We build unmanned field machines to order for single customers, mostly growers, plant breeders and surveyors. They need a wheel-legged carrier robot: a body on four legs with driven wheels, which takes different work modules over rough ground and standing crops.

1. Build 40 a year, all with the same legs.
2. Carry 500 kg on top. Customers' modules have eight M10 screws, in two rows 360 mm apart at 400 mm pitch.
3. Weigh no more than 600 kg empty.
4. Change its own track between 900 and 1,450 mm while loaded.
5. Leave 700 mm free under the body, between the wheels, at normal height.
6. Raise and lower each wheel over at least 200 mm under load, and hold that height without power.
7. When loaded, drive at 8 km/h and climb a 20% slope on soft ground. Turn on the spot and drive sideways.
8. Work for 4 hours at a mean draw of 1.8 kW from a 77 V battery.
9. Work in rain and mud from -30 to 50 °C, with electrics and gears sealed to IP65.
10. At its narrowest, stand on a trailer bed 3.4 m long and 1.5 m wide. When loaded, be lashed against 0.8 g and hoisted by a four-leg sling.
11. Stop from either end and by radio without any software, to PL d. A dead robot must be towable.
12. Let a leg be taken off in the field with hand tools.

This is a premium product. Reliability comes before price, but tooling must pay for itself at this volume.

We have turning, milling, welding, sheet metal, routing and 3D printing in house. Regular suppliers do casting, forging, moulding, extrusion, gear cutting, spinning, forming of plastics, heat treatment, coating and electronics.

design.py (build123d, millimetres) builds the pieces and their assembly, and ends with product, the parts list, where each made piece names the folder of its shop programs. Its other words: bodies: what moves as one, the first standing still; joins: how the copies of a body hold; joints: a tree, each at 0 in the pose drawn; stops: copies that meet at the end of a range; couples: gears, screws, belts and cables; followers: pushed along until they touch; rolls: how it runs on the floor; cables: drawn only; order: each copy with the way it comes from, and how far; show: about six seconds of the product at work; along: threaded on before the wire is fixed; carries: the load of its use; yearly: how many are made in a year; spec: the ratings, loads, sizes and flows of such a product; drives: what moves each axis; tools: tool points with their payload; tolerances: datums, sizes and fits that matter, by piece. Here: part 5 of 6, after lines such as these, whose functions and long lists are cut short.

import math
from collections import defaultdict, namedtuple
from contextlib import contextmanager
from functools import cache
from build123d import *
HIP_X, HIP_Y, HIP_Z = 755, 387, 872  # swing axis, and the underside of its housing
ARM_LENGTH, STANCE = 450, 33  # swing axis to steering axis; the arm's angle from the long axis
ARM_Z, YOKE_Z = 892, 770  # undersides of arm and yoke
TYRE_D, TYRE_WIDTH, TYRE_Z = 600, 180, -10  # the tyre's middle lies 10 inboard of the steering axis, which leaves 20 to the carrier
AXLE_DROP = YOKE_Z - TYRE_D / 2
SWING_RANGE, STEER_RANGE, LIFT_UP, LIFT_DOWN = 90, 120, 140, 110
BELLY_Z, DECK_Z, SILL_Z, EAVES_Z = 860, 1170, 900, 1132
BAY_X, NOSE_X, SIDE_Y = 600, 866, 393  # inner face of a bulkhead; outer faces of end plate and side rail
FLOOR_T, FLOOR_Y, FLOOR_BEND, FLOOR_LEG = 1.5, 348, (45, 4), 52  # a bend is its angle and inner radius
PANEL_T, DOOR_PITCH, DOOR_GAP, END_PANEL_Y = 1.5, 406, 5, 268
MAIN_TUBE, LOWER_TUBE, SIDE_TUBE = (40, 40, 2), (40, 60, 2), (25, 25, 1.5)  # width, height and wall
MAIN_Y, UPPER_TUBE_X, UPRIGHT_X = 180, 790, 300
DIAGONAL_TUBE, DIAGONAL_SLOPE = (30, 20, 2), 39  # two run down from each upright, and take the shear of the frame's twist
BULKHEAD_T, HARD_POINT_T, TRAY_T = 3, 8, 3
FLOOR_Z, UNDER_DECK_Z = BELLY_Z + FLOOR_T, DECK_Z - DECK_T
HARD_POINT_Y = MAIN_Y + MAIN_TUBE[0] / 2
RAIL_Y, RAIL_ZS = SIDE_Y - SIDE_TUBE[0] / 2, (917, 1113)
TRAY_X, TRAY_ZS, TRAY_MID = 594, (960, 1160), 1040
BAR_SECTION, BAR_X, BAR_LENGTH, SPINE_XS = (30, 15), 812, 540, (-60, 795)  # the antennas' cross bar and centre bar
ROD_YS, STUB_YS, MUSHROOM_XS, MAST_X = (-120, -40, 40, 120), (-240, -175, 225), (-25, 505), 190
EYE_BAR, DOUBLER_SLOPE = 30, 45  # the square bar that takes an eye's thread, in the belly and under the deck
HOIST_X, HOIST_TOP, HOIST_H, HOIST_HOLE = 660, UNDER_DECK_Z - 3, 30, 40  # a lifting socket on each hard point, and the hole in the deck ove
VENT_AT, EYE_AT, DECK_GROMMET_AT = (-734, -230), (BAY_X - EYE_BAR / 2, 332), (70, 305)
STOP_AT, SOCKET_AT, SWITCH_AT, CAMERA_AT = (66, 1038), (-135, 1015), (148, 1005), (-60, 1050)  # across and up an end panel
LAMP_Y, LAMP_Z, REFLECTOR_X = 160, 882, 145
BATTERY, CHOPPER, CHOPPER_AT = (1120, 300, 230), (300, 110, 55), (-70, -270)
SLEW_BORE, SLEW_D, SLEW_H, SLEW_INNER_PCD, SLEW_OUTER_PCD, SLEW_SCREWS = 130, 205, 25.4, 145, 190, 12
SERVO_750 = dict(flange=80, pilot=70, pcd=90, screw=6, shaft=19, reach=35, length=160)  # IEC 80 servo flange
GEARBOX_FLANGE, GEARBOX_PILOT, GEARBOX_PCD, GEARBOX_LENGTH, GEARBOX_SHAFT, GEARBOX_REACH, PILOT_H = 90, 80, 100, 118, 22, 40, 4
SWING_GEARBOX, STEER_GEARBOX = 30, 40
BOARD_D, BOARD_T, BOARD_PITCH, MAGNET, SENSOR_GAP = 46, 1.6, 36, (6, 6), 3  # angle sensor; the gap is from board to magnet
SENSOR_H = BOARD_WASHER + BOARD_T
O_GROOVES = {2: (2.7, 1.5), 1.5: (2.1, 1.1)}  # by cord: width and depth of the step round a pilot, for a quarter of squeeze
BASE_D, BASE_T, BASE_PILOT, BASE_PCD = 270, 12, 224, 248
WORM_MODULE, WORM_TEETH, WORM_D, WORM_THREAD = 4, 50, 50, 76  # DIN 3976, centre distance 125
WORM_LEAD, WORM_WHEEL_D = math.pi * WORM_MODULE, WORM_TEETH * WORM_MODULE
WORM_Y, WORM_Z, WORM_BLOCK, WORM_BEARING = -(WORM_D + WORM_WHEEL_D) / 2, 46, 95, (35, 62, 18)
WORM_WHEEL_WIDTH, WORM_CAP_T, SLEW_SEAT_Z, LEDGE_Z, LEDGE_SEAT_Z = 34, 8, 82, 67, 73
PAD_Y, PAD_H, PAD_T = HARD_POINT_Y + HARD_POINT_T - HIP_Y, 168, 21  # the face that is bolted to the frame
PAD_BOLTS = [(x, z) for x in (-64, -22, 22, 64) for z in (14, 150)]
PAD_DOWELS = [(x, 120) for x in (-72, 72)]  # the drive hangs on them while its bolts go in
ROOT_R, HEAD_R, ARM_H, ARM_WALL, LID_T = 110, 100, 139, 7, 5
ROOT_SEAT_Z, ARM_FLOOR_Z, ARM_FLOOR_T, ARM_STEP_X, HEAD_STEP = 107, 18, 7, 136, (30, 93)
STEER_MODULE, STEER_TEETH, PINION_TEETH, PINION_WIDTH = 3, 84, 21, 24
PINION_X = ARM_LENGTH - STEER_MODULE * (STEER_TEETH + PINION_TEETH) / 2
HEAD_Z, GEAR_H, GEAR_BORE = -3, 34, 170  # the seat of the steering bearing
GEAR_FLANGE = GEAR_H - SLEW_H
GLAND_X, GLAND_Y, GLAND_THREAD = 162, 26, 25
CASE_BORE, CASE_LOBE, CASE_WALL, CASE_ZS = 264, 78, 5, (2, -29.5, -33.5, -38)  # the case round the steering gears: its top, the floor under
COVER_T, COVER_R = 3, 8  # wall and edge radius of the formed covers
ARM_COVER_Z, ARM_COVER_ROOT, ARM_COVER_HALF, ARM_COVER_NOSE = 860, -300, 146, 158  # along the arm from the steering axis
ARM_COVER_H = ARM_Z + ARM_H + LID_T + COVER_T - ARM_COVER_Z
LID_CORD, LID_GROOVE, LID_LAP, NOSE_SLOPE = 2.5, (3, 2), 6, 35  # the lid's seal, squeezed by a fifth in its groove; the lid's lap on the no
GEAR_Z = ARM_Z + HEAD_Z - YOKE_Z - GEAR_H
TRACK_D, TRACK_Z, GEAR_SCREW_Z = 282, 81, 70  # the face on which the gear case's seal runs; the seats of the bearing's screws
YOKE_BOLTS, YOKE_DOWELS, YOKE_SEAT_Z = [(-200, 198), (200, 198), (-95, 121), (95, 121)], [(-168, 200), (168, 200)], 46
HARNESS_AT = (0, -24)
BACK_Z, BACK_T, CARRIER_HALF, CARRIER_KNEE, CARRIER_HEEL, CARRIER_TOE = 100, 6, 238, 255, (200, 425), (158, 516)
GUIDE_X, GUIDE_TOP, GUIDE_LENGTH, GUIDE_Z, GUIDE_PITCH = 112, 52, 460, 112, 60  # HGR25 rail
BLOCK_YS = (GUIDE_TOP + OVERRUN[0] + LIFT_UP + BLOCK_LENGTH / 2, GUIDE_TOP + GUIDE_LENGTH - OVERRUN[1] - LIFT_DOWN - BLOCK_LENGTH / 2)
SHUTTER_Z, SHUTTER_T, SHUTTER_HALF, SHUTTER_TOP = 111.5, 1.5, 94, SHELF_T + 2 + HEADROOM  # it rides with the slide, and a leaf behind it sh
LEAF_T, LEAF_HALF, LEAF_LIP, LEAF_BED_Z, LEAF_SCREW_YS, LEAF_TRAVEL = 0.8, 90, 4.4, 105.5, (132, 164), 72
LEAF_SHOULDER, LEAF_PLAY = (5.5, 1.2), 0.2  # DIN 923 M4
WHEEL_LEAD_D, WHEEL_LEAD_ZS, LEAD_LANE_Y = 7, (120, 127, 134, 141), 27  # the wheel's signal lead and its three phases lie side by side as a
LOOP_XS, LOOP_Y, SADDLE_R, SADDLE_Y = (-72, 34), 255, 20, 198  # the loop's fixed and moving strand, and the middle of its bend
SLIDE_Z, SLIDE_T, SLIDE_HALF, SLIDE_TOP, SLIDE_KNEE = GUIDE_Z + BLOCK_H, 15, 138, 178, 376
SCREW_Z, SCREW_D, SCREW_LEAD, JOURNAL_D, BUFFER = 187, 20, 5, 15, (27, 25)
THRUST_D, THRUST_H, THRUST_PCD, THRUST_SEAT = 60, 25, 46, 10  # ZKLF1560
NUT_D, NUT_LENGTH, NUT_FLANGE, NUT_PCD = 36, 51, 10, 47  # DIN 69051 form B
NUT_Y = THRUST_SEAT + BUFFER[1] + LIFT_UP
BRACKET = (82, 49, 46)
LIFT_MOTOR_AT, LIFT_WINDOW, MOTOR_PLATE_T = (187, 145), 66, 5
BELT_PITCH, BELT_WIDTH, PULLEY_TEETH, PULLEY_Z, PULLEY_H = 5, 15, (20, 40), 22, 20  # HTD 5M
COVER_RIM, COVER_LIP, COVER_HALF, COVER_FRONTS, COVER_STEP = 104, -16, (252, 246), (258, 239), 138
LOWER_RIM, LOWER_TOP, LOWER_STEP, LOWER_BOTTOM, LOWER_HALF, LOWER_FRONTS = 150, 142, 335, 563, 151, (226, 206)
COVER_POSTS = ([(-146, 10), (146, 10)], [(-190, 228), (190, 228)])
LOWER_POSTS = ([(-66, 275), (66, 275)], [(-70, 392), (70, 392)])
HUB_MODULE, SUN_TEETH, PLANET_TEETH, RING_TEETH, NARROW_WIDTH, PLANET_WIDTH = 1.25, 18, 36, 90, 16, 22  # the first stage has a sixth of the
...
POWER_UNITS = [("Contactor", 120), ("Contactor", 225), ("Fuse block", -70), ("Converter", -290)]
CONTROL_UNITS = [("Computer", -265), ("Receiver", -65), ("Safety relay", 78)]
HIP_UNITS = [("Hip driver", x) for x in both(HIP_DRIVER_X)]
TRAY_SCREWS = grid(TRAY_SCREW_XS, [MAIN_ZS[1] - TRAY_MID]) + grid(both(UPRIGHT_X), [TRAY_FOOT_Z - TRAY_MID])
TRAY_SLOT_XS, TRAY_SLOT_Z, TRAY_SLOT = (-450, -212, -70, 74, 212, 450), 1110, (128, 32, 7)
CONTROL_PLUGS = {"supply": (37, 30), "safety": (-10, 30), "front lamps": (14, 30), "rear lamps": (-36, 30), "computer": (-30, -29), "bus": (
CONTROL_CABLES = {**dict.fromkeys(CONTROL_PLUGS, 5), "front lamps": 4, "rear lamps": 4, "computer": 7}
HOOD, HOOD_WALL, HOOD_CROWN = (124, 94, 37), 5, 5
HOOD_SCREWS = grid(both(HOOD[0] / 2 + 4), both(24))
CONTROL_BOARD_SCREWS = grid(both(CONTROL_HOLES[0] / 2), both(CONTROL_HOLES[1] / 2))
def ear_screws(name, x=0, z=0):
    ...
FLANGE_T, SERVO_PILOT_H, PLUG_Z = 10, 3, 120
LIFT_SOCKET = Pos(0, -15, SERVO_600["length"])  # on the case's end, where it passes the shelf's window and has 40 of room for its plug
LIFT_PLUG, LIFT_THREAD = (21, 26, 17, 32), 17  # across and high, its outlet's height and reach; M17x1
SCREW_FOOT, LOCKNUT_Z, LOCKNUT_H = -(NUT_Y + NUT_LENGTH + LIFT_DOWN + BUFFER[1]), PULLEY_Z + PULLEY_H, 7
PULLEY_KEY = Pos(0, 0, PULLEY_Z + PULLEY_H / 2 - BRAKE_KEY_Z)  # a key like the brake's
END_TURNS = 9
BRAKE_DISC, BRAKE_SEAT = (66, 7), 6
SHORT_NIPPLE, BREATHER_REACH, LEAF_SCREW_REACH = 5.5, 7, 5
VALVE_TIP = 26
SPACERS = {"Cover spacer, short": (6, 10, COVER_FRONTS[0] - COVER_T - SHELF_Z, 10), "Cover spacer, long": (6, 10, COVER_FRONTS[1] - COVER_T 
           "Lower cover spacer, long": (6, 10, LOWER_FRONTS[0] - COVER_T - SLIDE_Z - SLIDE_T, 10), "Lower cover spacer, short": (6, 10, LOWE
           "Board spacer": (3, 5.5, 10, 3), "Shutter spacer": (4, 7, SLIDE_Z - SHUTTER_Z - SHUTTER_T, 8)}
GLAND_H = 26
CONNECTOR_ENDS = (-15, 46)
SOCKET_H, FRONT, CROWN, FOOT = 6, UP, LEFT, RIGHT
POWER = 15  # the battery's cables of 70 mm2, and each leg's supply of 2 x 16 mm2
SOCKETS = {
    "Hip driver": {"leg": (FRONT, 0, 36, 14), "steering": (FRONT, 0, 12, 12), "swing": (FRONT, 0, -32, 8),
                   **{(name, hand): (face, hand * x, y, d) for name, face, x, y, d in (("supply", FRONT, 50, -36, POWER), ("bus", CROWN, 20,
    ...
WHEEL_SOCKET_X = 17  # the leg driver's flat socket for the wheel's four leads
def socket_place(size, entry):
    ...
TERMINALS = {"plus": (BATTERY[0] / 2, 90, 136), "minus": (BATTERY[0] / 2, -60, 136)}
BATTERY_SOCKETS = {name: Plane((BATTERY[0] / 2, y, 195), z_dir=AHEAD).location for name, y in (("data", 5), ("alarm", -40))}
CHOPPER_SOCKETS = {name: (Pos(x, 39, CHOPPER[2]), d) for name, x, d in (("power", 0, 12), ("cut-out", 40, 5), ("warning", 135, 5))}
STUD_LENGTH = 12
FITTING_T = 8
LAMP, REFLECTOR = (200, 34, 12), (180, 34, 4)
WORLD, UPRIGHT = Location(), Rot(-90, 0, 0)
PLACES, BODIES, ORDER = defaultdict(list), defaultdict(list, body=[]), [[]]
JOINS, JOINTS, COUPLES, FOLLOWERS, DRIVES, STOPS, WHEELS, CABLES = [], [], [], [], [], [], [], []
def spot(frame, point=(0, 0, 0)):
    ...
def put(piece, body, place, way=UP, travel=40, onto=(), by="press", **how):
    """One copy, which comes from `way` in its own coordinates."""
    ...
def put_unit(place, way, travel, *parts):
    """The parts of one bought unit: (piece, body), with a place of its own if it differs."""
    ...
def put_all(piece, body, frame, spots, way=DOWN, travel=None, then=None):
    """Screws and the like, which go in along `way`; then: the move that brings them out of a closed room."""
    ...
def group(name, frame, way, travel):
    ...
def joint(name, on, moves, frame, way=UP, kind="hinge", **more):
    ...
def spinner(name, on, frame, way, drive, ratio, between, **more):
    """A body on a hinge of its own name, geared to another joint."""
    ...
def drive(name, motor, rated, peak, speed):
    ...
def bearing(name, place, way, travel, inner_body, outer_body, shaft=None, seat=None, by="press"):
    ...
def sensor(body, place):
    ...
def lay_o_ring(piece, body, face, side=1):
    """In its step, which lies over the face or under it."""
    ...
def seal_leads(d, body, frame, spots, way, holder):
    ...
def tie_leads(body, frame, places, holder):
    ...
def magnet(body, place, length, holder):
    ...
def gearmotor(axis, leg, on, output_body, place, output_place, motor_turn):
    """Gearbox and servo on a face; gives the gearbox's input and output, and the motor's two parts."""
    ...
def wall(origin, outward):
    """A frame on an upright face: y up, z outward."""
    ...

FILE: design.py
def weld_frame():
    floor = put("Floor", "body", Pos(0, 0, BELLY_Z))
    weld = lambda piece, place, way, *onto: put(piece, "body", place, way, 320, onto, "weld")  # MAG
    sides = {side: Rot(0, 0, 90 - 90 * side) for side in (-1, 1)}
    lower = {side: weld("Lower tube", turn * Pos(0, MAIN_Y, MAIN_ZS[0]), UP, floor) for side, turn in sides.items()}
    bulkheads = {end: weld("Bulkhead", wall((end * BAY_X, 0, FLOOR_Z), (end, 0, 0)), LEFT, floor, *lower.values()) for end in (-1, 1)}
    hard = {(end, side): weld("Hard point", Plane((end * HIP_X, side * (HARD_POINT_Y + HARD_POINT_T / 2) + end * HARD_POINT_T / 2, HIP_Z), x_dir=(end, 0, 0), z_dir=(0, -end, 0)).location,
                              LEFT, floor, bulkheads[end]) for end in (-1, 1) for side in (-1, 1)}
    plates = {end: weld("End plate", wall((end * (NOSE_X - BULKHEAD_T), 0, BELLY_Z), (end, 0, 0)), UP, floor, hard[end, -1], hard[end, 1]) for end in (-1, 1)}
    for (x, y, _), hard_point in zip(HOISTS, hard.values()):  # 6 fillet all round
        weld("Lifting socket", Pos(x, y, HOIST_TOP - HOIST_H / 2) * Rot(0, -90, 0), AHEAD, hard_point)
    for (x, y, _), ((end, _), hard_point) in zip(CROSS_EYES, hard.items()):  # 4 fillets to hard point and bulkhead, 2 to the floor
        weld("Lifting socket", Pos(x, y, FLOOR_Z + HOIST_H / 2) * Rot(0, 90, 0), ASTERN, floor, bulkheads[end], hard_point)
    for side, turn in sides.items():
        uprights = [weld("Upright", turn * Pos(x, MAIN_Y, sum(UPRIGHT_ZS) / 2) * Rot(0, -90, 0), AHEAD, lower[side]) for x in both(UPRIGHT_X)]
        for x, upright in zip(both(UPRIGHT_X), uprights):
            for way in (0, 180):
                weld("Diagonal", turn * Pos(x, MAIN_Y, DIAGONAL_TOP) * Rot(0, 0, way) * Pos(MAIN_TUBE[0] / 2, 0, 0) * Rot(0, DIAGONAL_SLOPE, 0), (-sin(DIAGONAL_SLOPE), 0, cos(DIAGONAL_SLOPE)), upright, lower[side])
        weld("Upper tube", turn * Pos(0, MAIN_Y, MAIN_ZS[1]), UP, *uprights, *bulkheads.values(), hard[-1, side], hard[1, side])
        rails = [weld("Side rail", turn * Pos(0, RAIL_Y, z), LEFT, *bulkheads.values()) for z in RAIL_ZS]
        for end, bulkhead in bulkheads.items():  # 3 fillets to the bulkhead, 2 to floor and rail, with the arc kept on the bar
            weld("Eye doubler", Pos(end * EYE_AT[0], side * DOUBLER_Y, FLOOR_Z) * Rot(0, 0, 90 * side) * Rot(0, -DOUBLER_SLOPE, 0), DOUBLER_UP, floor, bulkhead, rails[0])
        for x in both(DOOR_PITCH / 2):
            weld("Side post", turn * Pos(x, RAIL_Y, sum(RAIL_ZS) / 2) * Rot(0, -90, 0), LEFT, *rails)
    for end in (-1, 1):
        put("Window trim", "body", wall((end * BAY_X, 0, FLOOR_Z + WINDOW_Z), (end, 0, 0)), UP, 10, [bulkheads[end]], "snap")
        for name, y in LEG_CABLE_YS.items():
            put_all(name, "body", WORLD, grid([end * FLOOR_X], both(y), LEG_CABLE_Z), (-end, 0, 0), 20)
            put_all("Connector nut", "body", WORLD, grid([end * BAY_X], both(y), LEG_CABLE_Z), (end, 0, 0), 20)
        for x, y, _ in LAMP_LEADS:
            put("Grommet", "body", wall((end * NOSE_X, x, BELLY_Z + y), (-end, 0, 0)), UP, 12, [plates[end]], "snap")
    for piece, table in (("Upper tube", UPPER_TUBE_HOLES), ("Upright", UPRIGHT_HOLES), ("Side rail", SIDE_RAIL_HOLES)):
        for k, place in enumerate(PLACES[piece], 1):
            for h in table:
                d, length = next((d, length) for d, (hole, length) in RIVET_NUTS.items() if hole == h.d)
                JOINS.extend([insert, f"{piece}-{k}", "crimp"] for insert in put_all(f"Rivet nut M{d}", "body", place, h.spots, h.way, length + 2))
    put_all("Eye bolt", "body", WORLD, level(EYES + CROSS_EYES, BELLY_Z), UP, 20)
    return floor


class Leg:
    """One corner module and its frames. The antenna end, +x, is taken as the rear."""

    def __init__(self, end, side):
        self.name, self.end, self.side, self.hand = f"{'rear' if end > 0 else 'front'} {'right' if side > 0 else 'left'}", end, side, end * side
        self.arm_angle, self.hip_angle = math.degrees(math.atan2(side * sin(STANCE), end * cos(STANCE))), 90 - 90 * side
        self.hip = Pos(end * HIP_X, side * HIP_Y, HIP_Z) * Rot(0, 0, self.hip_angle)
        self.arm = Pos(end * HIP_X, side * HIP_Y, ARM_Z) * Rot(0, 0, self.arm_angle)
        self.yoke = Pos(*spot(self.arm, (ARM_LENGTH, 0, YOKE_Z - ARM_Z))) * Rot(0, 0, self.hip_angle)
        self.face = self.yoke * UPRIGHT
        self.axle = self.face * Pos(0, AXLE_DROP, 0)
        self.shield = self.axle * Rot(0, 0, LEAD_TURN)
        self.worm = self.hip * Plane((0, WORM_Y, WORM_Z), x_dir=LEFT, z_dir=(-self.hand, 0, 0)).location
        self.cover = self.arm * Pos(ARM_LENGTH, 0, ARM_COVER_Z - ARM_Z) * Rot(0, 0, -90)
        self.upward = (0, 0, self.hand)  # a positive swing opens the stance

    def __call__(self, part):
        return f"{self.name} {part}"


def tooth_offset(angle, teeth):
    """How far the nearest tooth of a gear lies past that angle."""
    return (180 / teeth - angle) % (360 / teeth) - 180 / teeth


SWING_ENDS, STEER_ENDS = [-STANCE - 2, SWING_RANGE - STANCE + 2], list(both(STEER_RANGE + 4))  # where the pins meet their lugs


def fit_hip(leg):
    arm, worm_body, hip = leg("arm"), leg("worm"), leg.hip
    with group(leg("swing drive"), WORLD, [(0, leg.side * (HARD_POINT_T + 1), 0), (leg.end * 520, 0, 0)], 0):
        housing = put("Swing housing", "body", hip)
        for x, z in PAD_DOWELS:
            put("Pad dowel", "body", hip * Plane((x, PAD_Y - HARD_POINT_T, z), z_dir=LEFT).location, DOWN, 20, [housing])
        ring = hip * Pos(0, 0, SLEW_SEAT_Z)
        inner = leg.arm * Pos(0, 0, HIP_Z + SLEW_SEAT_Z - ARM_Z)
        put_unit(ring, UP, 40, ("Swing outer ring", "body"), ("Swing inner ring", arm, inner))
        put_all("Swing ring screw", "body", hip, level(SLEW_OUTER, LEDGE_SEAT_Z), UP, 100)
        wheel = put("Worm wheel", arm, leg.arm * Pos(0, 0, HIP_Z + WORM_Z - ARM_Z), DOWN, 100)
        put_all("Keeper screw", arm, inner, level(WHEEL_KEEPERS, SLEW_H))
        turned_worm = leg.worm * Rot(0, 0, leg.hand * WORM_TEETH * tooth_offset(leg.hip_angle - 90 - leg.arm_angle, WORM_TEETH))
        worm = put("Worm", worm_body, turned_worm, UP, 200, lead=WORM_LEAD, at=spot(leg.worm))
        for end in (0, 180):
            bearing("Worm bearing", leg.worm * Rot(end, 0, 0) * Pos(0, 0, WORM_SHOULDER), UP, 30, worm_body, "body", worm, housing, "glue")
            lay_o_ring("Worm seal", "body", leg.worm * Rot(end, 0, 0) * Pos(0, 0, WORM_BLOCK), -1)
        cap = leg.worm * Rot(180, 0, 0) * Pos(0, 0, WORM_BLOCK)
        with group(leg("worm cap"), cap, UP, 20):
            put("Worm cap", "body", cap)
            put("Worm shim", "body", cap * Pos(0, 0, -PILOT_H), DOWN, 10)
        put_all("Flange screw", "body", cap, level(GEARBOX_SCREWS, WORM_CAP_T))
        rotor, box_in, box_out, motor, leg.swing_motor = gearmotor("Swing", leg.name, "body", worm_body, leg.worm * Pos(0, 0, WORM_BLOCK), turned_worm * Pos(0, 0, WORM_BLOCK), -45 * leg.hand)
        with group(leg("base"), hip, DOWN, SWING_POST + 20):
            disc = put("Base disc", "body", hip)
            lay_o_ring("Base seal", "body", hip)
            post = hip * Pos(0, 0, BASE_RISE)
            magnet("body", post, SWING_POST, put("Swing post", "body", post, UP, 20, [disc], "glue"))
            put_all("Drain plug", "body", hip, [DRAIN_AT], UP, 14)
        put_all("Base screw", "body", hip, level(BASE_SCREWS, BASE_DISC_HOLES[0].seat[1] - BASE_T), UP)
        put_all("Filler plug", "body", hip, [FILLER_AT], DOWN, 14)
        put_all("Drain plug", "body", hip, [LEVEL_AT], RIGHT, 16)
    for z in sorted({z for _, z in PAD_BOLTS}):
        put_all("Pad bolt, thread lock", "body", hip, [(x, PAD_Y - HARD_POINT_T, z) for x, height in PAD_BOLTS if height == z], LEFT, then=(0, 0, 320))
    joint(leg("swing"), "body", arm, ring, leg.upward, range=SWING_ENDS)
    leg.housing = housing
    spinner(worm_body, "body", leg.worm, UP, leg("swing"), WORM_TEETH, [worm, wheel])
    spinner(rotor, "body", leg.swing_motor, UP, worm_body, SWING_GEARBOX, [box_in, box_out], unit=True)
    drive(leg("swing"), motor, 1000, 2000, 12)


def fit_arm(leg):
    arm, pinion_body = leg("arm"), leg("pinion")
    with group(leg("arm and steering motor"), WORLD, UP, 200):
        casting = leg.casting = put("Arm", arm, leg.arm)
        swing_pin, leg.steer_pin = (put("Stop pin", arm, leg.arm * Pos(x, y, z - STOP_PIN_OUT), DOWN, 30, [casting]) for x, y, z in (SWING_STOPS[leg.hand], STEER_STOPS[leg.hand]))
        put("Post seal", arm, leg.arm * Pos(0, 0, WELL_FLOOR[1] - POST_SEAL[1]), UP, 55, [casting])
        turn = 180 / PINION_TEETH - STEER_TEETH / PINION_TEETH * tooth_offset(leg.arm_angle + 180 - leg.hip_angle, STEER_TEETH)
        seat = leg.arm * Pos(PINION_X, 0, ARM_FLOOR_Z)
        rotor, box_in, box_out, leg.steer_motor, leg.steer_seat = gearmotor("Steering", leg.name, arm, pinion_body, seat * Rot(0, 0, 45), seat * Rot(0, 0, turn), 135)
        foot = seat * Pos(0, 0, -PILOT_H - PINION_H) * Rot(0, 0, turn)
        leg.pinion = put("Pinion", pinion_body, foot, DOWN, 50, [box_out], "glue")  # keyed, with anaerobic retaining compound; the end screw draws it up to the shoulder
        end_washer(pinion_body, foot * Pos(0, 0, PINION_SEAT))
        with group(leg("gear case"), leg.arm, DOWN, 40):
            case = put("Gear case", arm, leg.arm)
            put_all("Grease nipple", arm, leg.arm, [NIPPLE_AT], AHEAD, NIPPLE_REACH + 2)
            put("V-ring", arm, leg.arm * Pos(ARM_LENGTH, 0, 0), DOWN, 10, [case])
        put_all("Case screw", arm, leg.arm, level(CASE_SCREWS, CASE_ZS[0] - CASE_T), UP, 45)
    put_all("Root screw, thread lock", arm, leg.arm, level(ROOT_SCREWS, ROOT_SEAT_Z))
    STOPS.extend({"joint": leg("swing"), "at": at, "between": [swing_pin, leg.housing]} for at in SWING_ENDS)
    spinner(rotor, arm, leg.steer_seat, leg.upward, pinion_body, STEER_GEARBOX, [box_in, box_out], unit=True)


WASHER_T = 3


def end_washer(body, foot):
    put("End washer", body, foot * Pos(0, 0, -WASHER_T), DOWN, 10)
    put_all("End screw, thread lock", body, foot, [(0, 0, -WASHER_T)], UP)


def planet_places(leg, stage, z):
    return [(leg(f"planet {stage}.{k + 1}"), leg.axle * Pos(x, y, z) * Rot(0, 0, 180 / PLANET_TEETH)) for k, (x, y, _) in enumerate(PLANETS)]


def planet(leg, body, at, way, kind, margin, carrier_body, carrier_joint):
    """With its needle bearing; it turns against the ring as its carrier goes round."""
    with group(body, at, way, 70):
        gear = put("Planet" + kind, body, at)
        put("Needle bearing" + kind, body, at * Pos(0, 0, margin), UP, PLANET_WIDTH + 2, [gear])
    spinner(body, carrier_body, at, UP, carrier_joint, -RING_TEETH / PLANET_TEETH, [gear, leg.ring], planet=True)
    return gear


def first_planets(leg, disc):
    """Each goes onto its headed pin between two washers, and the pin into the carrier."""
    gears, spider, washer_t = [], leg("planet carrier"), THRUST_WASHER[2]
    for body, at in planet_places(leg, 1, STAGE_1_Z):
        with group(body + " on its pin", at, UP, 80):
            put("Planet pin, short", spider, at * Pos(0, 0, -washer_t), onto=[disc])
            put("Planet washer", spider, at * Pos(0, 0, PLANET_HUB + END_PLAY), DOWN, 40)
            gears.append(planet(leg, body, at, DOWN, ", narrow", (PLANET_HUB - NEEDLE_WIDTHS[0]) / 2, spider, spider))
            put("Planet washer", spider, at * Pos(0, 0, -washer_t), DOWN, 20)
    return gears


def second_planets(leg, cover):
    """The pins go into the hub cover, a planet between two washers onto each, and the cheek over all three."""
    gears, pins, wheel, washer_t = [], [], leg("wheel"), THRUST_WASHER[2]
    for body, at in planet_places(leg, 2, STAGE_2_Z):
        pins.append(put("Planet pin, long", wheel, at * Pos(0, 0, -washer_t), UP, 80, [cover]))
        put("Planet washer", wheel, at * Pos(0, 0, -washer_t), UP, 70)
        gears.append(planet(leg, body, at, UP, "", (PLANET_WIDTH - NEEDLE_WIDTHS[1]) / 2, wheel, leg("drive")))
        put("Planet washer", wheel, at * Pos(0, 0, PLANET_WIDTH + END_PLAY), UP, 70)
    put("Planet cheek", wheel, leg.axle * Pos(0, 0, CHEEK_Z), UP, 45, pins)
    put_all("Cheek screw, thread lock", wheel, leg.axle, level(CHEEK_SCREWS, CHEEK_Z + CHEEK[2]), DOWN, 50)
    return gears


def build_wheel_drive(leg):
    slide, wheel, rotor, spider, axle = leg("slide"), leg("wheel"), leg("wheel rotor"), leg("planet carrier"), leg.axle
    at = lambda z: axle * Pos(0, 0, z)
    spindle = leg.spindle = put("Spindle", slide, axle)
    put("Rotor seal", slide, at(ROTOR_SEAL_Z), UP, 100, [spindle])
    motor = [put("Wheel stator", slide, at(STACK_Z), UP, 90, [spindle], "glue")]
    with group(leg("rotor"), axle, UP, 130):  # both bearings are pressed on by their inner rings on the bench; the front one then slides into its seat with retaining compound
        shaft = put("Rotor shaft", rotor, axle)
        motor.append(put("Wheel rotor", rotor, at(STACK_Z), UP, 110, [shaft], "glue"))
        bearing("Rotor bearing", at(ROTOR_BEARING_ZS[0]), DOWN, 50, rotor, slide, shaft, spindle, "glue")
        bearing("Rotor bearing", at(ROTOR_BEARING_ZS[1]), UP, 50, rotor, slide, shaft)
        magnet(rotor, axle, SHAFT_END, shaft)
        put("Brake key", rotor, axle, AHEAD, 10)
    shield = put("End shield", slide, leg.shield, UP, 50)  # with flange sealant on both faces
    JOINS.extend([bush, shield, "press"] for bush in put_all("Hub lead seal", slide, leg.shield, grid(LEAD_XS, [-HUB_BUSH_R], LEAD_Z), LEFT, 20))
    _, disc = put_unit(at(BRAKE_Z), UP, 40, ("Wheel brake body", slide, leg.shield * Pos(0, 0, BRAKE_Z)), ("Wheel brake disc", rotor))
    JOINS.append([disc, shaft, "press"])
    put_all("Brake screw", slide, leg.shield, level(BRAKE_SCREWS, BRAKE_Z + BRAKE[1] - BRAKE_SEAT))
    with group(leg("hub barrel"), axle, DOWN, 100):
        barrel = put("Hub barrel", wheel, axle)
        put("Hub seal", wheel, at(HUB_END - SEAL[2]), UP, 20, [barrel])
        bearing("Hub bearing", at(HUB_BEARING_Z), DOWN, 60, slide, wheel, seat=barrel)
    for piece, body in (("Inner shim", slide), ("Outer shim", wheel)):
        put(piece, body, at(HUB_BEARING_Z - HUB_SHIM), DOWN, 40)
    leg.ring = put("Ring gear", slide, axle, DOWN, 40)
    put_all("Ring screw", slide, axle, level(RING_SCREWS, STAGE_2_Z + RING_SEAT), UP)
    with group(leg("first stage"), axle, DOWN, 70):
        disc = put("Planet carrier", spider, at(SPIDER_Z))
        put("Sun washer", spider, at(SPIDER_Z + SPIDER_T - DISC_SEAT), UP, 10)
        first = first_planets(leg, disc)
        sun = put("Sun gear", spider, at(SUN_Z), DOWN, 15)
    with group(leg("second stage"), axle, DOWN, 70):
        cover = put("Hub cover", wheel, axle)
        lay_o_ring("Hub cover seal", wheel, at(HUB_SPLIT))
        JOINS.extend([wheel_stud, cover, "press"] for wheel_stud in put_all("Wheel stud", wheel, axle, level(WHEEL_BOLTS, HUB_FACE), DOWN, 110))
        put_all("Drain plug", wheel, axle, [HUB_PLUG_AT], UP, 18)
        put_all("Hub breather", wheel, axle, [HUB_VENT_AT], UP, 18)
        put("Sun washer", wheel, at(HUB_FLOOR - DISC_SEAT), UP, 65)
        second = second_planets(leg, cover)
    put_all("Hub screw", wheel, axle, level(HUB_SCREWS, HUB_SPLIT - HUB_FLANGE), UP)
    joint(leg("drive"), slide, wheel, at(HUB_BEARING_Z), (0, 0, leg.side))
    spinner(spider, slide, at(SPIDER_Z), UP, leg("drive"), STAGE_RATIO, [sun, second[0]], planet=True)
    spinner(rotor, slide, at(STACK_Z), UP, spider, STAGE_RATIO, [shaft, first[0]], planet=True)
    for entry in JOINTS[-9:]:
        entry["axis"] = list(LEFT)
    drive(leg("drive"), motor, 310, 650, 528)

def fit_carrier(leg):
    arm, carrier, slide, spindle_body, rotor, yoke, face = leg("arm"), leg("carrier"), leg("slide"), leg("ball screw"), leg("lift rotor"), leg.yoke, leg.face
    screw_axis, motor_axis = yoke * Pos(0, SCREW_Z, 0), yoke * Pos(*LIFT_MOTOR_AT, 0)
    with group(leg("carrier and wheel drive"), WORLD, DOWN, 220):
        casting = put("Carrier", carrier, face)
        leaf = put("Shutter leaf", leg("leaf"), face * Pos(0, 0, LEAF_BED_Z + LEAF_PLAY), UP, 130)
        leaf_screws = put_all("Leaf screw", carrier, face, LEAF_SCREWS, DOWN, 130)
        for x in both(GUIDE_X):
            put_unit(face * Pos(x, GUIDE_TOP, GUIDE_Z), UP, 130, ("Guide rail", carrier), *(("Guide block", slide, face * Pos(x, y, GUIDE_Z)) for y in BLOCK_YS))
        put_all("Guide screw", carrier, face, level(CARRIER_GUIDE_SCREWS, BACK_Z + GUIDE_SCREW_SEAT), UP, 25)
        guide = put("Lead guide", carrier, face, UP, 130)
        put_all("Lead guide screw", carrier, face, LEAD_GUIDE_SCREWS, UP)
        tie_leads(carrier, face, GUIDE_TIES, guide)
        for x, y, _ in BLOCK_NIPPLES:
            lay_o_ring("Port seal", slide, leg.axle * Pos(x, y, SLIDE_Z), -1)
        with group(leg("slide and hub"), face, [(0, 0, 1), (0, 80, 0), (0, 0, 2), (0, 480, 0)], 0):  # lifted over the leaf's lip, and set down squarely on the ports' seals
            plate_at = leg.axle * Pos(0, 0, SLIDE_Z)
            put("Slide plate", slide, plate_at)
            sensor(slide, leg.axle * Pos(0, 0, SENSOR_FLOOR) * Rot(0, 180, 0))
            seat = screw_axis * Pos(0, 0, -NUT_Y - NUT_FLANGE)
            put("Nut bracket", slide, seat, LEFT, 30)
            put_all("Bracket screw", slide, seat, [(x, BRACKET_BACK + BRACKET[1] - BRACKET_SEAT, z) for x, z in BRACKET_SCREWS], RIGHT)
            saddle = put("Lead saddle", slide, face, DOWN, 20)
            put_all("Lead guide screw", slide, face, level(SADDLE_SCREWS, SLIDE_Z + SLIDE_T))
            tie_leads(slide, face, [SADDLE_TIES[0], SADDLE_TIES[1] * TIE_TURNED], saddle)
            put_all("Shutter spacer", slide, plate_at, SHUTTER_POSTS, UP, 10)
            put("Slot shutter", slide, leg.axle * Pos(0, 0, SHUTTER_Z), DOWN, 10)
            put_all("Shutter screw, thread lock", slide, leg.axle, level(SHUTTER_POSTS, SHUTTER_Z), UP)
            with group(leg("wheel drive"), leg.axle, DOWN, 60):
                build_wheel_drive(leg)
            put_all("Spindle screw", slide, plate_at, level(SPINDLE_SCREWS, SLIDE_T))
            for piece, at in zip(("Drain plug", "Filler plug"), RELEASE_PLUGS):
                put_all(piece, slide, plate_at, [at], DOWN, 14)
            ball_screw, nut = put_unit(screw_axis, UP, 200, ("Ball screw", spindle_body), ("Ball nut", slide, seat))
            put_all("Flange screw", slide, seat, level(NUT_SCREWS, NUT_FLANGE))
            top = put("Buffer", spindle_body, screw_axis * Pos(0, 0, -THRUST_SEAT - BUFFER[1]), UP, 90, [ball_screw])
            bottom = put("Buffer", spindle_body, screw_axis * Pos(0, 0, SCREW_FOOT), DOWN, 30, [ball_screw])
            end_washer(spindle_body, screw_axis * Pos(0, 0, SCREW_FOOT))
        put_all("Block screw", slide, plate_at, SLIDE_BLOCK_SCREWS)
        put_all("Block nipple", slide, plate_at, BLOCK_NIPPLES, DOWN, SHORT_NIPPLE + 2)
        bearing("Thrust bearing", screw_axis * Pos(0, 0, -THRUST_SEAT), UP, 60, spindle_body, carrier, ball_screw)
        put_all("Thrust screw", carrier, screw_axis, level(THRUST_SCREWS, THRUST_H - THRUST_SEAT))
        put("Pulley spacer", spindle_body, screw_axis * Pos(0, 0, THRUST_H - THRUST_SEAT), UP, 40)
        put("Pulley key", spindle_body, screw_axis * PULLEY_KEY, AHEAD, 10)
        with group(leg("lift motor"), yoke, UP, 190):
            motor = put_unit(motor_axis * Rot(180, 0, 0), UP, 0, ("Lift servo case", carrier), ("Lift servo shaft", rotor))
            put("Motor plate", carrier, motor_axis, UP, 45)
            put_all("Mount screw, thread lock", carrier, motor_axis, level(LIFT_MOTOR_SCREWS, MOTOR_PLATE_T))
        put_all("Tension screw, thread lock", carrier, motor_axis, level(MOTOR_PLATE_SCREWS, MOTOR_PLATE_T))
        put("Lift plug", carrier, motor_axis * Rot(180, 0, 0) * LIFT_SOCKET * Pos(0, 0, SOCKET_H), [(0, 0, SOCKET_H + 2), (0, -90, 0)], 0)
        slant = math.degrees(math.atan2(LIFT_MOTOR_AT[1] - SCREW_Z, LIFT_MOTOR_AT[0]))
        with group(leg("belt and pulleys"), yoke, UP, 35):  # both pulleys are keyed; retaining compound holds the motor's on its shaft
            belt = put("Belt", carrier, screw_axis * Pos(0, 0, PULLEY_Z + (PULLEY_H - BELT_WIDTH) / 2) * Rot(0, 0, slant))
            small = put("Motor pulley", rotor, motor_axis * Pos(0, 0, PULLEY_Z), [(-LIFT_MOTOR_AT[0], SCREW_Z - LIFT_MOTOR_AT[1], 0), (0, 0, 30)], 0, motor[1:], "glue")
            large = put("Screw pulley", spindle_body, screw_axis * Pos(0, 0, PULLEY_Z), UP, 30)
        put("Locknut", spindle_body, screw_axis * Pos(0, 0, LOCKNUT_Z), UP, 12)
        driver = face * Pos(*LEG_DRIVER_AT, BACK_Z + BACK_T)
        put("Leg driver", carrier, driver, UP, 120)
        put_all("Mount screw, thread lock", carrier, driver, level(LEG_DRIVER_SCREWS, EAR_T), DOWN, 120)
        for x, y in YOKE_DOWELS:
            put("Dowel", carrier, yoke * Pos(x, y, -10), UP, 15, [casting])
        with group(leg("yoke"), yoke, UP, 60):
            top_casting = put("Yoke", carrier, yoke)
            post = yoke * Pos(0, 0, GEAR_Z + PILOT_H)
            magnet(carrier, post, STEER_POST, put("Steering post", carrier, post, UP, 20, [top_casting], "glue"))
            seal_leads(14, carrier, yoke, level([HARNESS_AT], GEAR_Z + PILOT_H), DOWN, top_casting)
            gear = put("Steering gear", carrier, yoke * Pos(0, 0, GEAR_Z), UP, 200)
            ring = yoke * Pos(0, 0, GEAR_Z + GEAR_FLANGE)
            put_unit(ring, UP, 200, ("Steering outer ring", carrier), ("Steering inner ring", arm, leg.arm * Pos(ARM_LENGTH, 0, HEAD_Z - SLEW_H)))
            put_all("Gear screw", carrier, yoke, level(SLEW_OUTER, GEAR_SCREW_Z), UP, 115)
            put("Yoke lid", carrier, yoke * Pos(0, 0, -YOKE_LID_T), DOWN, 20)
            put_all("Mount screw, thread lock", carrier, yoke, level(YOKE_LID_SCREWS, -YOKE_LID_T), UP)
        put_all("Yoke bolt", carrier, yoke, level(YOKE_BOLTS, YOKE_SEAT_Z))
    put_all("Head screw, thread lock", arm, leg.arm, level(HEAD_SCREWS, ARM_FLOOR_Z))
    put("Harness funnel", arm, leg.arm * Pos(ARM_LENGTH, 0, ARM_FLOOR_Z), UP, 160, [leg.casting], "glue")
    joint(leg("steer"), arm, carrier, ring, leg.upward, range=STEER_ENDS)
    STOPS.extend({"joint": leg("steer"), "at": at, "between": [top_casting, leg.steer_pin]} for at in STEER_ENDS)
    spinner(leg("pinion"), arm, leg.arm * Pos(PINION_X, 0, 0), leg.upward, leg("steer"), -STEER_TEETH / PINION_TEETH, [leg.pinion, gear])
    drive(leg("steer"), leg.steer_motor, 260, 650, 110)
    joint(leg("lift"), carrier, slide, face * Pos(0, BLOCK_YS[0], GUIDE_Z + GUIDE_H), LEFT, "slide", range=[-LIFT_UP, LIFT_DOWN])
    spinner(spindle_body, carrier, screw_axis, UP, leg("lift"), 360 / SCREW_LEAD, [ball_screw, nut], unit=True)
    spinner(rotor, carrier, motor_axis, UP, spindle_body, None, [small, large], belt=belt)
    STOPS.extend({"joint": leg("lift"), "at": at, "between": [nut, buffer]} for at, buffer in ((-LIFT_UP, top), (LIFT_DOWN, bottom)))
    drive(leg("lift"), motor, 4000, 11000, 120)
    joint(leg("leaf"), carrier, leg("leaf"), face * Pos(*LEAF_SCREWS[0]), LEFT, "slide", range=[-LEAF_TRAVEL, 0])
    STOPS.extend({"joint": leg("leaf"), "at": at, "between": [leaf, pin]} for at, pin in zip((0, -LEAF_TRAVEL), leaf_screws))
    FOLLOWERS.append({"joint": leg("leaf"), "between": [leaf, leg.spindle], "toward": 1})


def close_leg(leg):
    arm, carrier, slide, wheel = leg("arm"), leg("carrier"), leg("slide"), leg("wheel")
    lid = leg.arm * Pos(0, 0, ARM_H)
    put("Nose cap", arm, leg.arm * NOSE_ROOF, UP, 60, [leg.casting], "glue")
    put("Lid seal", arm, lid * Pos(0, 0, -LID_GROOVE[1] / 2), UP, 180)
    with group(leg("arm lid"), WORLD, UP, 180):
        sheet = put("Arm lid", arm, lid)
        seal_leads(4, arm, lid, on_lid([DOME_LEAD]), DOWN, sheet)
        put("Motor collar", arm, leg.cover * Pos(0, 0, ARM_COVER_H - COVER_T), UP, 20, [sheet], "glue")
        for x, turn in ((0, 90), (ARM_LENGTH, -90)):
            sensor(arm, lid * Pos(x, 0, 0) * Rot(180, 0, 0) * Rot(0, 0, turn))
        put_all("Cable gland", arm, lid, LID_GLANDS, DOWN, 10)
    put_all("Lid screw", arm, lid, level(LID_SCREWS, LID_T))
    with group(leg("arm cover"), WORLD, UP, 350):
        put("Arm cover", arm, leg.cover)
        for piece, fixing, spots in (("Motor cap", "Cap screw", CAP_SCREWS), ("Status lamp", "Dome screw", DOME_SCREWS)):
            put(piece, arm, leg.cover * Pos(0, 0, ARM_COVER_H), UP, 20)
            put_all(fixing, arm, leg.cover, level(spots, ARM_COVER_H - COVER_T), UP)
    put_all("Arm cover screw", arm, leg.cover, level(ARM_COVER_SCREWS, ARM_COVER_H))
    for piece, body, spacers, posts, fronts in (("Lower cover", slide, list(SPACERS)[2:4], LOWER_POSTS, LOWER_FRONTS), ("Carrier cover", carrier, list(SPACERS)[:2], COVER_POSTS, COVER_FRONTS)):
        for name, spots, front in zip(spacers, posts, fronts):
            put_all(name, body, leg.face, level(spots, front - COVER_T - SPACERS[name][2]), DOWN, 12)
        put(piece, body, leg.face, UP, 170)
        put_all("Cover screw", body, leg.face, [p for spots, front in zip(posts, fronts) for p in level(spots, front)])
    split_plane = leg.axle * Pos(0, 0, RIM_SPLIT)
    with group(leg("wheel and tyre"), leg.axle, DOWN, 190):
        rim = put("Deep rim", wheel, split_plane)
        valve = split_plane * Plane((RIM_D / 2, 0, VALVE_Z), x_dir=UP, z_dir=ASTERN).location
        put("Tyre valve", wheel, valve, DOWN, 32, [rim], "snap")  # a part of the tube
        tyre = put("Tyre", wheel, leg.axle * Pos(0, 0, TYRE_Z), DOWN, 190, [rim])
        put("Valve elbow", wheel, valve * Pos(0, 0, VALVE_TIP), UP, 10)
        put("Shallow rim", wheel, split_plane * Rot(180, 0, 0), UP, 40)
        put_all("Rim screw, thread lock", wheel, split_plane, level(RIM_SCREWS, RIM_T), DOWN, 170)
        put_all("Rim nut", wheel, split_plane, level(RIM_SCREWS, -RIM_T), UP, 30)  # they also back the wheel cover
    put_all("Wheel nut", wheel, split_plane, level(WHEEL_BOLTS, -RIM_T), UP, 30)
    put("Wheel cover", wheel, leg.axle * Pos(0, 0, HUB_NOSE[1] - PANEL_T) * Rot(0, 0, -22), DOWN, 30)
    put_all("Wheel cover screw, thread lock", wheel, leg.axle, [(0, 0, HUB_NOSE[1] - PANEL_T)], UP, 50)
    WHEELS.append([leg("drive"), tyre])


TRAYS = {side: wall((0, side * HARD_POINT_Y, TRAY_MID), (0, side, 0)) for side in (-1, 1)}
ENDS = {end: wall((end * NOSE_X, 0, BELLY_Z), (end, 0, 0)) for end in (-1, 1)}


def fit_electrics():
    put("Brake chopper", "body", Pos(*CHOPPER_AT, FLOOR_Z), UP, 320)
    put_all("Panel screw, thread lock", "body", WORLD, level(on_floor(CHOPPER_SCREWS), BELLY_Z), UP)
    for side, piece, units in ((-1, "Power tray", POWER_UNITS), (1, "Control tray", CONTROL_UNITS)):
        tray = TRAYS[side]
        with group(piece.lower(), WORLD, [(0, 4 * side, 0), (0, 0, 230)], 0):
            sheet = put(piece, "body", tray)
            for x in TRAY_SLOT_XS:
                put("Edge trim", "body", tray * Pos(x, TRAY_SLOT_Z - TRAY_MID, 0), UP, 10, [sheet], "snap")
            for name, x in units + HIP_UNITS:
                put(name, "body", tray * Pos(x, 0, TRAY_T), UP, 20)
                put_all("Unit screw, nylon patch", "body", tray, ear_screws(name, x, TRAY_T + EAR_T))  # thread lock would crack the units' plastic ears
            if side > 0:
                board, rise = tray * Pos(CONTROL_BOARD_X, 0, TRAY_T), SPACERS["Board spacer"][2]
                put_all("Board spacer", "body", board, CONTROL_BOARD_SCREWS, DOWN, 6)
                put("Control board", "body", board * Pos(0, 0, rise), UP, 20)
                put_all("Board screw", "body", board, level(CONTROL_BOARD_SCREWS, rise + BOARD_T))
                with group("board hood", board, UP, 40):
                    hood = put("Board hood", "body", board)
                    put("Hood seal", "body", board * Pos(0, 0, O_GROOVES[2][1] / 2), DOWN, 10)
                    for d in sorted(set(CONTROL_CABLES.values())):
                        seal_leads(d, "body", board, level([CONTROL_PLUGS[name] for name in CONTROL_PLUGS if CONTROL_CABLES[name] == d], HOOD[2]), DOWN, hood)
                put_all("Hood screw", "body", board, level(HOOD_SCREWS, HOOD[2]))
        put_all("Mount screw, thread lock", "body", tray, level(TRAY_SCREWS, TRAY_T))
    put("Battery", "body", Pos(0, 0, FLOOR_Z), UP, 320)
    put_all("Battery screw, thread lock", "body", WORLD, level(BATTERY_SCREWS, BELLY_Z), UP)


def close_body(floor):
    for end, piece, fittings in ((1, "Rear panel", ANTENNA_END), (-1, "Front panel", FRONT_END)):
        panel = ENDS[end]
        with group(piece.lower(), panel, UP, 70):
            put(piece, "body", panel)
            put_all("Stop button", "body", panel, on_panel(STOP_AT), DOWN, 55)
            put_all("Button nut", "body", panel, on_panel(STOP_AT, z=0), UP, 50)
        put_all("Panel screw, thread lock", "body", panel, level(END_SCREWS, PANEL_T))
        for name in fittings:
            put(name, "body", panel * Pos(*on_panel(FITTINGS[name][0])[0]), UP, 60)
            put_all("Fitting screw", "body", panel, fitting_screws(name, PANEL_T + FITTING_T))
        for side in (-1, 1):
            put("Lamp bar", "body", panel * Pos(side * LAMP_Y, LAMP_Z - BELLY_Z, PANEL_T) * Rot(0, 0, 90 - 90 * side), UP, 15)
        put_all("Lamp screw", "body", panel, level(LAMP_SCREWS, PANEL_T + LAMP[2]))
    angle, radius = FLOOR_BEND
    for side in (-1, 1):
        for k in (-1, 0, 1):
            door = wall((k * DOOR_PITCH, side * SIDE_Y, SILL_Z), (0, side, 0))
            put("Side door", "body", door, UP, 30)
            put_all("Mount screw, thread lock", "body", door, level(DOOR_SCREWS, PANEL_T))
        for x in both(REFLECTOR_X):
            chine = Rot(0, 0, 90 - 90 * side) * Pos(x, FLOOR_Y, FLOOR_Z + radius) * Rot(angle, 0, 0) * Pos(0, FLOOR_LEG / 2 + 4, -radius - FLOOR_T) * Rot(180, 0, 0)
            put("Reflector", "body", chine, UP, 10, [floor], "glue")
    with group("deck", WORLD, UP, 100):
        deck = put("Deck", "body", Pos(0, 0, UNDER_DECK_Z))
        put("Deck grommet", "body", Pos(*DECK_GROMMET_AT, UNDER_DECK_Z), UP, 10, [deck], "snap")
        for at in level(HOISTS, UNDER_DECK_Z):
            put("Deck plug", "body", Pos(*at), UP, 10, [deck], "snap")
        put("Cross bar", "body", Pos(BAR_X, 0, DECK_Z) * Rot(0, 0, 90))
        put("Centre bar", "body", Pos(SPINE_X, 0, DECK_Z))
        top = DECK_Z + BAR_SECTION[1]
        put_all("Bar screw", "body", WORLD, level(BAR_SCREWS, top))
        for piece, spots in (("Rod antenna", grid([BAR_X], ROD_YS, top)), ("Stub antenna", grid([BAR_X], STUB_YS, top)), ("Satellite antenna", grid(MUSHROOM_XS, [0], top)),
                             ("Mast antenna", [(MAST_X, 0, top)]), ("Vent", level([VENT_AT], DECK_Z))):
            put_all(piece, "body", WORLD, spots, DOWN, 20)
        put_all("Vent nut", "body", WORLD, level([VENT_AT], UNDER_DECK_Z), UP, 20)
    put_all("Deck screw, thread lock", "body", WORLD, level(DECK_SCREWS, DECK_Z))


LEGS = [Leg(end, side) for end in (1, -1) for side in (-1, 1)]
FLOOR = weld_frame()
for corner in LEGS:
    fit_hip(corner)
    fit_arm(corner)
    fit_carrier(corner)
fit_electrics()
for corner in LEGS:
    close_leg(corner)
close_body(FLOOR)


# ================================================================ cables
BEND, COIL_BEND = 3.3, 3.1  # bend radius of a fixed length, in diameters
LOW_LANE, MID_LANE, TOP_LANE, ROOF_LANE = 1104, 1114, 1121, 1145  # heights at which cables cross over the battery
HOOD_LANE = HARD_POINT_Y + TRAY_T + HOOD[2] + 22  # where the control board's cables turn, in front of its hood


def bent(corners, radius):
    """Points and directions along straight lengths that arcs join."""
    corners = [Vector(*p) for p in corners]
    ways = [(b - a).normalized() for a, b in zip(corners, corners[1:])]
    points = [(corners[0], ways[0])]
    for corner, before, after in zip(corners[1:], ways, ways[1:]):
        angle = before.get_angle(after)
        if angle > 0.5:
            start, inward, count = corner - before * radius * tan(angle / 2), (after - before * cos(angle)).normalized(), math.ceil(angle / 31)
            points += [(start + (before * sin(a) + inward * (1 - cos(a))) * radius, before * cos(a) + inward * sin(a)) for a in (angle * k / count for k in range(count + 1))]
    points.append((corners[-1], ways[-1]))
    return [points[0], *(b for a, b in zip(points, points[1:]) if (b[0] - a[0]).length > 0.5)]


def cable(d, *runs, finish="black rubber", bend=BEND):
    """Each run is a body and the corners of the length that is tied to it; between two runs the cable hangs free."""
    CABLES.append({"d": d, "finish": finish, "through": [[body, [round(v, 2) for v in point], [round(v, 4) for v in way]] for body, corners in runs for point, way in bent(corners, bend * d)]})


def wire(d, *corners, finish="black rubber"):
    cable(d, ("body", corners), finish=finish)


def placed(frame, *points):
    return [spot(frame, p) for p in points]


def socket(unit, name, side=None, x=None):
    """The mouth of a socket on a unit of a tray."""
    side = side or (-1 if unit in dict(POWER_UNITS) else 1)
    x = dict(POWER_UNITS + CONTROL_UNITS)[unit] if x is None else x
    return spot(TRAYS[side] * Pos(x, 0, TRAY_T) * socket_place(UNITS[unit], SOCKETS[unit][name]), (0, 0, SOCKET_H))


def hip_socket(leg, name):
    """Of a pair of sockets, `name` takes the one toward the leg's end (1) or toward the middle (-1)."""
    return socket("Hip driver", (name[0], -leg.hand * name[1]) if isinstance(name, tuple) else name, leg.side, -leg.hand * HIP_DRIVER_X)


def board_plug(name):
    x, y = CONTROL_PLUGS[name]
    return spot(TRAYS[1], (CONTROL_BOARD_X + x, y, TRAY_T + SPACERS["Board spacer"][2] + BOARD_T))


def out_to(p, y):
    """From a socket that faces a door, straight out to this distance from the middle."""
    return [p, (p[0], math.copysign(y, p[1]), p[2])]


def over(p, y, lane, to_y):
    """Out from a socket that faces a door, back over its unit, and through the tray's slot."""
    return [*out_to(p, y), (p[0], math.copysign(y, p[1]), lane), (p[0], to_y, lane)]


def up_to(p, lane, to_y=None):
    """Up from a socket on top of a unit, and through the tray's slot."""
    return [p, (p[0], p[1], lane), *([] if to_y is None else [(p[0], to_y, lane)])]


def link(d, a, b, y, finish="black rubber"):
    wire(d, *out_to(a, y), *out_to(b, y)[::-1], finish=finish)


def behind_panel(end, at, depth, room=45, across=0):
    """The last two corners of a cable to a fitting on an end panel."""
    return placed(ENDS[end], *(on_panel(at, [(across, 0)], PANEL_T - z)[0] for z in (depth + room, depth)))


ORANGE = "#e06a10 rubber"


COIL_R, COIL_Z, COIL_PITCH, COIL_TURN, DIVE_TURN, DIVE_R, DIVE_H = 60, 92, 15, 900, 210, 23, 56


def coil(hand):
    """A formed length of the leg's harness round the steering post, which winds in to 52 and out to 71 as the wheel steers, and then dives through the funnel to the yoke."""
    corners = []
    for angle in range(0, COIL_TURN + 1, 30):
        dive = max(0, 1 - (COIL_TURN - angle) / DIVE_TURN)
        r = COIL_R + (DIVE_R - COIL_R) * sin(90 * dive) ** 2
        corners.append((ARM_LENGTH + r * sin(angle), hand * r * cos(angle), COIL_Z - COIL_PITCH * angle / 360 - DIVE_H * dive ** 1.5))
    return corners

def wire_wheel(leg):
    """Between the lowest tie on the guide and the first on the saddle each lead has 298 free, where the ties are 166 apart at most: the straight strands only lie on their walls, and roll off into the bend."""
    carrier, slide, (fixed, moving), turn = leg("carrier"), leg("slide"), LOOP_XS, SADDLE_R + WHEEL_LEAD_D / 2
    start_x, start_y = LEG_DRIVER_AT[0] + WHEEL_SOCKET_X, LEG_DRIVER_AT[1] - LEG_DRIVER[1] / 2 - SOCKET_H
    down, entry, winding = SADDLE_X + turn, 6 - HUB_BUSH_R, STACK_Z + STACK + END_TURNS
    for k, (x, z) in enumerate(zip(LEAD_XS, WHEEL_LEAD_ZS)):
        fan = (x * cos(LEAD_TURN) - down) / sin(LEAD_TURN)
        cable(WHEEL_LEAD_D, (carrier, placed(leg.face, (start_x, start_y, z), (start_x, LEAD_LANE_Y, z), (fixed, LEAD_LANE_Y, z), (fixed, LOOP_Y, z))),
              (slide, placed(leg.face, (moving, LOOP_Y, z), (moving, SADDLE_Y - turn, z), (down, SADDLE_Y - turn, z))
               + placed(leg.shield, (x, fan, z), (x, fan + 18, z), (x, entry - 16, LEAD_Z), (x, entry, LEAD_Z))), finish=ORANGE if k else "black rubber")
    (x, y, _), *phases = WINDING_LEADS
    cable(1.5, (slide, placed(leg.shield, (x - 1, entry, LEAD_Z - 2), (x - 1, y, LEAD_Z - 2), (x - 1, y, winding))))  # the thermistor's pair
    cable(2, (slide, placed(leg.shield, (x + 2, entry, LEAD_Z), (x + 2, 5 - BRAKE[0] / 2, LEAD_Z))))
    cable(2.4, (slide, placed(leg.shield, (x - 1, entry, LEAD_Z + 1), (x - 1, y - 3, LEAD_Z + 1), (x - 1, y + 6, SHIELD_TOP - 2.5), (-8, -14, SHIELD_TOP - 2.5), (-8, -14, SENSOR_FLOOR - SENSOR_H - 0.2))))
    for x, y, _ in phases:
        cable(4, (slide, placed(leg.shield, (x, entry, LEAD_Z), (x, y, LEAD_Z), (x, y, winding))), finish=ORANGE)


def wire_leg(leg):
    arm, carrier, slide, hand = leg("arm"), leg("carrier"), leg("slide"), leg.hand
    corner = lambda *points: [(leg.end * x, leg.side * y, z) for x, y, z in points]
    driver = lambda name: spot(Pos(*LEG_DRIVER_AT, BACK_Z + BACK_T) * socket_place(LEG_DRIVER, SOCKETS["Leg driver"][name]), (0, 0, SOCKET_H))
    plug_x, plug_z, arch = SERVO_750["flange"] / 2 + 10, ARM_FLOOR_Z + GEARBOX_LENGTH + PLUG_Z, ARM_H + LID_T + GLAND_H + 48

    def to_hip(d, name):
        """Lays the length in the body; gives the start of the one that belongs to the leg."""
        y = LEG_CABLE_YS[f"{name.title()} connector"]
        start, (back, front) = out_to(hip_socket(leg, name), y), (FLOOR_X + x for x in CONNECTOR_ENDS)
        wire(d, *start, *corner((HIP_DRIVER_X + 60, y, start[0][2]), (back - 19, y, LEG_CABLE_Z), (back, y, LEG_CABLE_Z)))
        return "body", corner((front, y, LEG_CABLE_Z), (front + 4, y, LEG_CABLE_Z))

    def from_hip(y, z):
        return [(GLAND_X - 56, y, arch), (GLAND_X, y, arch), (GLAND_X, y, z)]

    near, far = -hand * GLAND_Y, hand * GLAND_Y
    top = driver("leg")
    cable(14, to_hip(14, "leg"), (arm, placed(leg.arm, *from_hip(far, COIL_Z), (PINION_X - 20, hand * COIL_R, COIL_Z), *coil(hand))),
          (carrier, placed(leg.yoke, (*HARNESS_AT, GEAR_Z + PILOT_H + 2), (*HARNESS_AT, 24), (-150, 30, 24), (top[0], top[2], 24), (top[0], top[2], -top[1]))), bend=COIL_BEND)
    servo_x = PINION_X - plug_x
    cable(12, to_hip(12, "steering"), (arm, placed(leg.arm, *from_hip(near, 85), (servo_x, 0, 85), (servo_x, 0, plug_z))))
    for d, y, start in ((4, near, [(ARM_LENGTH - 16, 0, ARM_H - SENSOR_H), (ARM_LENGTH - 16, 0, 116)]), (4, far, [(ARM_LENGTH + DOME_LEAD[1], 0, ARM_H + LID_T + COVER_T), (ARM_LENGTH + DOME_LEAD[1], 0, 122)])):
        y, z = math.copysign(36, y), start[1][2]
        cable(d, (arm, placed(leg.arm, *start, (PINION_X + 60, 1.5 * y, z), (servo_x + 6, 1.5 * y, z), (servo_x - 12, y, z), (servo_x - 12, y, plug_z - 30), (servo_x, y, plug_z + 15), (servo_x, y / 3, plug_z + 15))))
    tunnel_z = sum(LEAD_TUNNEL[1:]) / 2
    cable(4, (arm, placed(leg.arm, (16, 0, ARM_H - SENSOR_H), (16, 0, tunnel_z), (servo_x - 24, 0, tunnel_z), (servo_x - 24, 0, plug_z + 15), (servo_x - 10, 0, plug_z + 15))))
    plug, end = spot(leg.swing_motor, (plug_x, 0, PLUG_Z)), out_to(hip_socket(leg, "swing"), 300)
    wire(8, plug, (end[1][0], plug[1], plug[2]), *end[::-1], finish=ORANGE)
    top, front_lane = driver("lift"), COVER_FRONTS[0] - 20
    outlet, bend = (spot(Rot(90, 0, 0) * Pos(*LIFT_MOTOR_AT, 0) * Rot(180, 0, 0) * LIFT_SOCKET, (0, -LIFT_PLUG[3] - out, SOCKET_H + LIFT_PLUG[2])) for out in (0, 25))
    cable(7, (carrier, placed(leg.face, top, (top[0], 54, top[2]), (top[0], 54, front_lane), (bend[0], 54, front_lane), bend, outlet)), finish=ORANGE)
    wire_wheel(leg)
    start, end = socket("Fuse block", leg.name), hip_socket(leg, ("supply", -1))
    if leg.side < 0:
        link(POWER, start, end, 318, ORANGE)
    else:
        wire(POWER, *over(start, 316, LOW_LANE, 70), *over(end, 312, LOW_LANE, 70)[::-1], finish=ORANGE)


def wire_body():
    terminal = lambda name: spot(Pos(SOCKET_H, 0, FLOOR_Z), TERMINALS[name])
    plus, minus = map(terminal, TERMINALS)
    wire(POWER, plus, (BAY_X + 40, *plus[1:]), *behind_panel(1, SWITCH_AT, 50, across=12), finish=ORANGE)
    wire(POWER, *over(socket("Fuse block", "plus"), 316, LOW_LANE, 20), (BAY_X + 30, 20, LOW_LANE), *behind_panel(1, SWITCH_AT, 50, across=-12), finish=ORANGE)
    wire(POWER, *over(socket("Fuse block", "minus"), 316, LOW_LANE, minus[1]), (BAY_X + 20, minus[1], LOW_LANE), (BAY_X + 20, *minus[1:]), minus, finish=ORANGE)
    wire(12, *over(socket("Fuse block", "charge"), 316, LOW_LANE, -105), (BAY_X + 40, -105, LOW_LANE), *behind_panel(1, SOCKET_AT, 45), finish=ORANGE)
    chopper = lambda name: spot(Pos(*CHOPPER_AT, FLOOR_Z + SOCKET_H) * CHOPPER_SOCKETS[name][0])
    wire(12, socket("Fuse block", "chopper"), chopper("power"), finish=ORANGE)
    wire(5, socket("Fuse block", "cut-out"), chopper("cut-out"))
    start, end = up_to(chopper("warning"), MID_LANE, -155), up_to(socket("Computer", "chopper"), MID_LANE, 155)
    wire(5, *start, (start[0][0], -125, ROOF_LANE - 10), (end[0][0], 125, ROOF_LANE - 10), *end[::-1])
    for name, unit in (("data", "Computer"), ("alarm", "Fuse block")):
        x, y, z = spot(Pos(SOCKET_H, 0, FLOOR_Z) * BATTERY_SOCKETS[name])
        end = up_to(socket(unit, "battery"), MID_LANE, math.copysign(150, y))
        wire(5, (x, y, z), (x + 22, y, z), (x + 22, y, ROOF_LANE), (end[0][0], y, ROOF_LANE), *end[::-1])
    first, second = (lambda name, x=x: socket("Contactor", name, x=x) for unit, x in POWER_UNITS if unit == "Contactor")
    link(POWER, socket("Fuse block", "to contactors"), first("upper"), 330, ORANGE)
    link(POWER, first("lower"), second("lower"), 330, ORANGE)
    link(POWER, second("upper"), socket("Fuse block", "from contactors"), 354, ORANGE)
    link(7, socket("Fuse block", "converter"), socket("Converter", "in"), 292, ORANGE)
    wire(5, *up_to(socket("Converter", "out"), MID_LANE, -100), *over(board_plug("supply"), HOOD_LANE, MID_LANE, 100)[::-1])
    for name, end, y in (("first coil", first("coil"), -130), ("second coil", second("coil"), -90), ("pilot", socket("Fuse block", "pilot"), -130)):
        wire(5, *up_to(socket("Safety relay", name), MID_LANE, y), *up_to(end, MID_LANE, y)[::-1])
    link(5, board_plug("safety"), socket("Safety relay", "board"), 284)
    link(5, socket("Receiver", "stop"), socket("Safety relay", "radio"), 284)
    link(7, board_plug("computer"), socket("Computer", "control"), 300)
    link(7, socket("Computer", "receiver"), socket("Receiver", "computer"), 296)
    for end, name, stop_y, lamp_y in ((1, "rear", -20, -8), (-1, "front", -20, -8)):
        wire(5, *up_to(socket("Safety relay", name + " stop"), TOP_LANE, stop_y), (end * (BAY_X + 30), stop_y, TOP_LANE), *behind_panel(end, STOP_AT, 46))
        lamps = [behind_panel(end, (x, LAMP_Z), 0) for x, _, _ in sorted(LAMP_LEADS, key=lambda p: -end * p[0])]
        wire(4, *over(board_plug(name + " lamps"), HOOD_LANE, TOP_LANE, lamp_y), (end * (BAY_X + 20), lamp_y, TOP_LANE), *((x, y + 2.2, z) for x, y, z in lamps[0]))
        wire(3, *((x, y - 2.2, z) for x, y, z in lamps[0][::-1]), *lamps[1])
    wire(5, *up_to(socket("Computer", "camera"), TOP_LANE, 150), (180, 125, ROOF_LANE + 10), (-500, 90, ROOF_LANE + 10), (20 - BAY_X, 90, TOP_LANE), (-BAY_X - 30, 90, TOP_LANE), *behind_panel(-1, CAMERA_AT, 14))
    legs = {(leg.end, leg.side): leg for leg in LEGS}
    bus = lambda end, side, which, to_y=None: up_to(hip_socket(legs[end, side], ("bus", which)), MID_LANE + 1 if which > 0 else ROOF_LANE - 10, to_y)
    start = board_plug("bus")
    wire(5, *out_to(start, 270), (-330, 270, start[2]), (-330, 228, ROOF_LANE - 10), *bus(-1, 1, -1)[::-1])
    wire(5, *bus(-1, -1, -1), *bus(1, -1, -1)[::-1])
    for end in (-1, 1):
        wire(5, *bus(end, 1, 1), *bus(end, -1, 1)[::-1])
    aerials = [*grid(MUSHROOM_XS, [0]), *grid([BAR_X], sorted(ROD_YS + STUB_YS))]
    for k, (x, y, _) in enumerate(aerials):
        lane = 30 + 8 * k
        drop, home = [(x, y, DECK_Z + BAR_SECTION[1] - STUD_LENGTH), (x, y, UNDER_DECK_Z - 10)], up_to(socket("Receiver", len(aerials) - 1 - k), TOP_LANE, lane)
        inward = [(x - 8 * (abs(y) > HARD_POINT_Y), math.copysign(140, y), UNDER_DECK_Z - 10 - 10 * (abs(y) < HARD_POINT_Y))] if abs(y) > 150 else []
        wire(4, *drop, *inward, (min(x - 40, BAY_X + 40) if x > 0 else x + 20, lane, TOP_LANE), *home[::-1])
    mast, deck = socket("Receiver", "mast"), DECK_Z + 3.1
    wire(6, (MAST_X, 11, DECK_Z + BAR_SECTION[1] + 18), (MAST_X, 34, DECK_Z + BAR_SECTION[1] + 18), (MAST_X - 10, 85, deck), (140, 190, deck), (100, 255, DECK_Z + 26), (*DECK_GROMMET_AT, DECK_Z + 26), (*DECK_GROMMET_AT, UNDER_DECK_Z - 30),
         *out_to(mast, DECK_GROMMET_AT[1])[::-1])


for corner in LEGS:
    wire_leg(corner)
wire_body()


def copies(piece, shape):
    return [place * shape for place in PLACES[piece]]


if __name__ == "__main__":
    assembly = Compound(children=[
        *copies("Floor", make_floor()),  # Floor
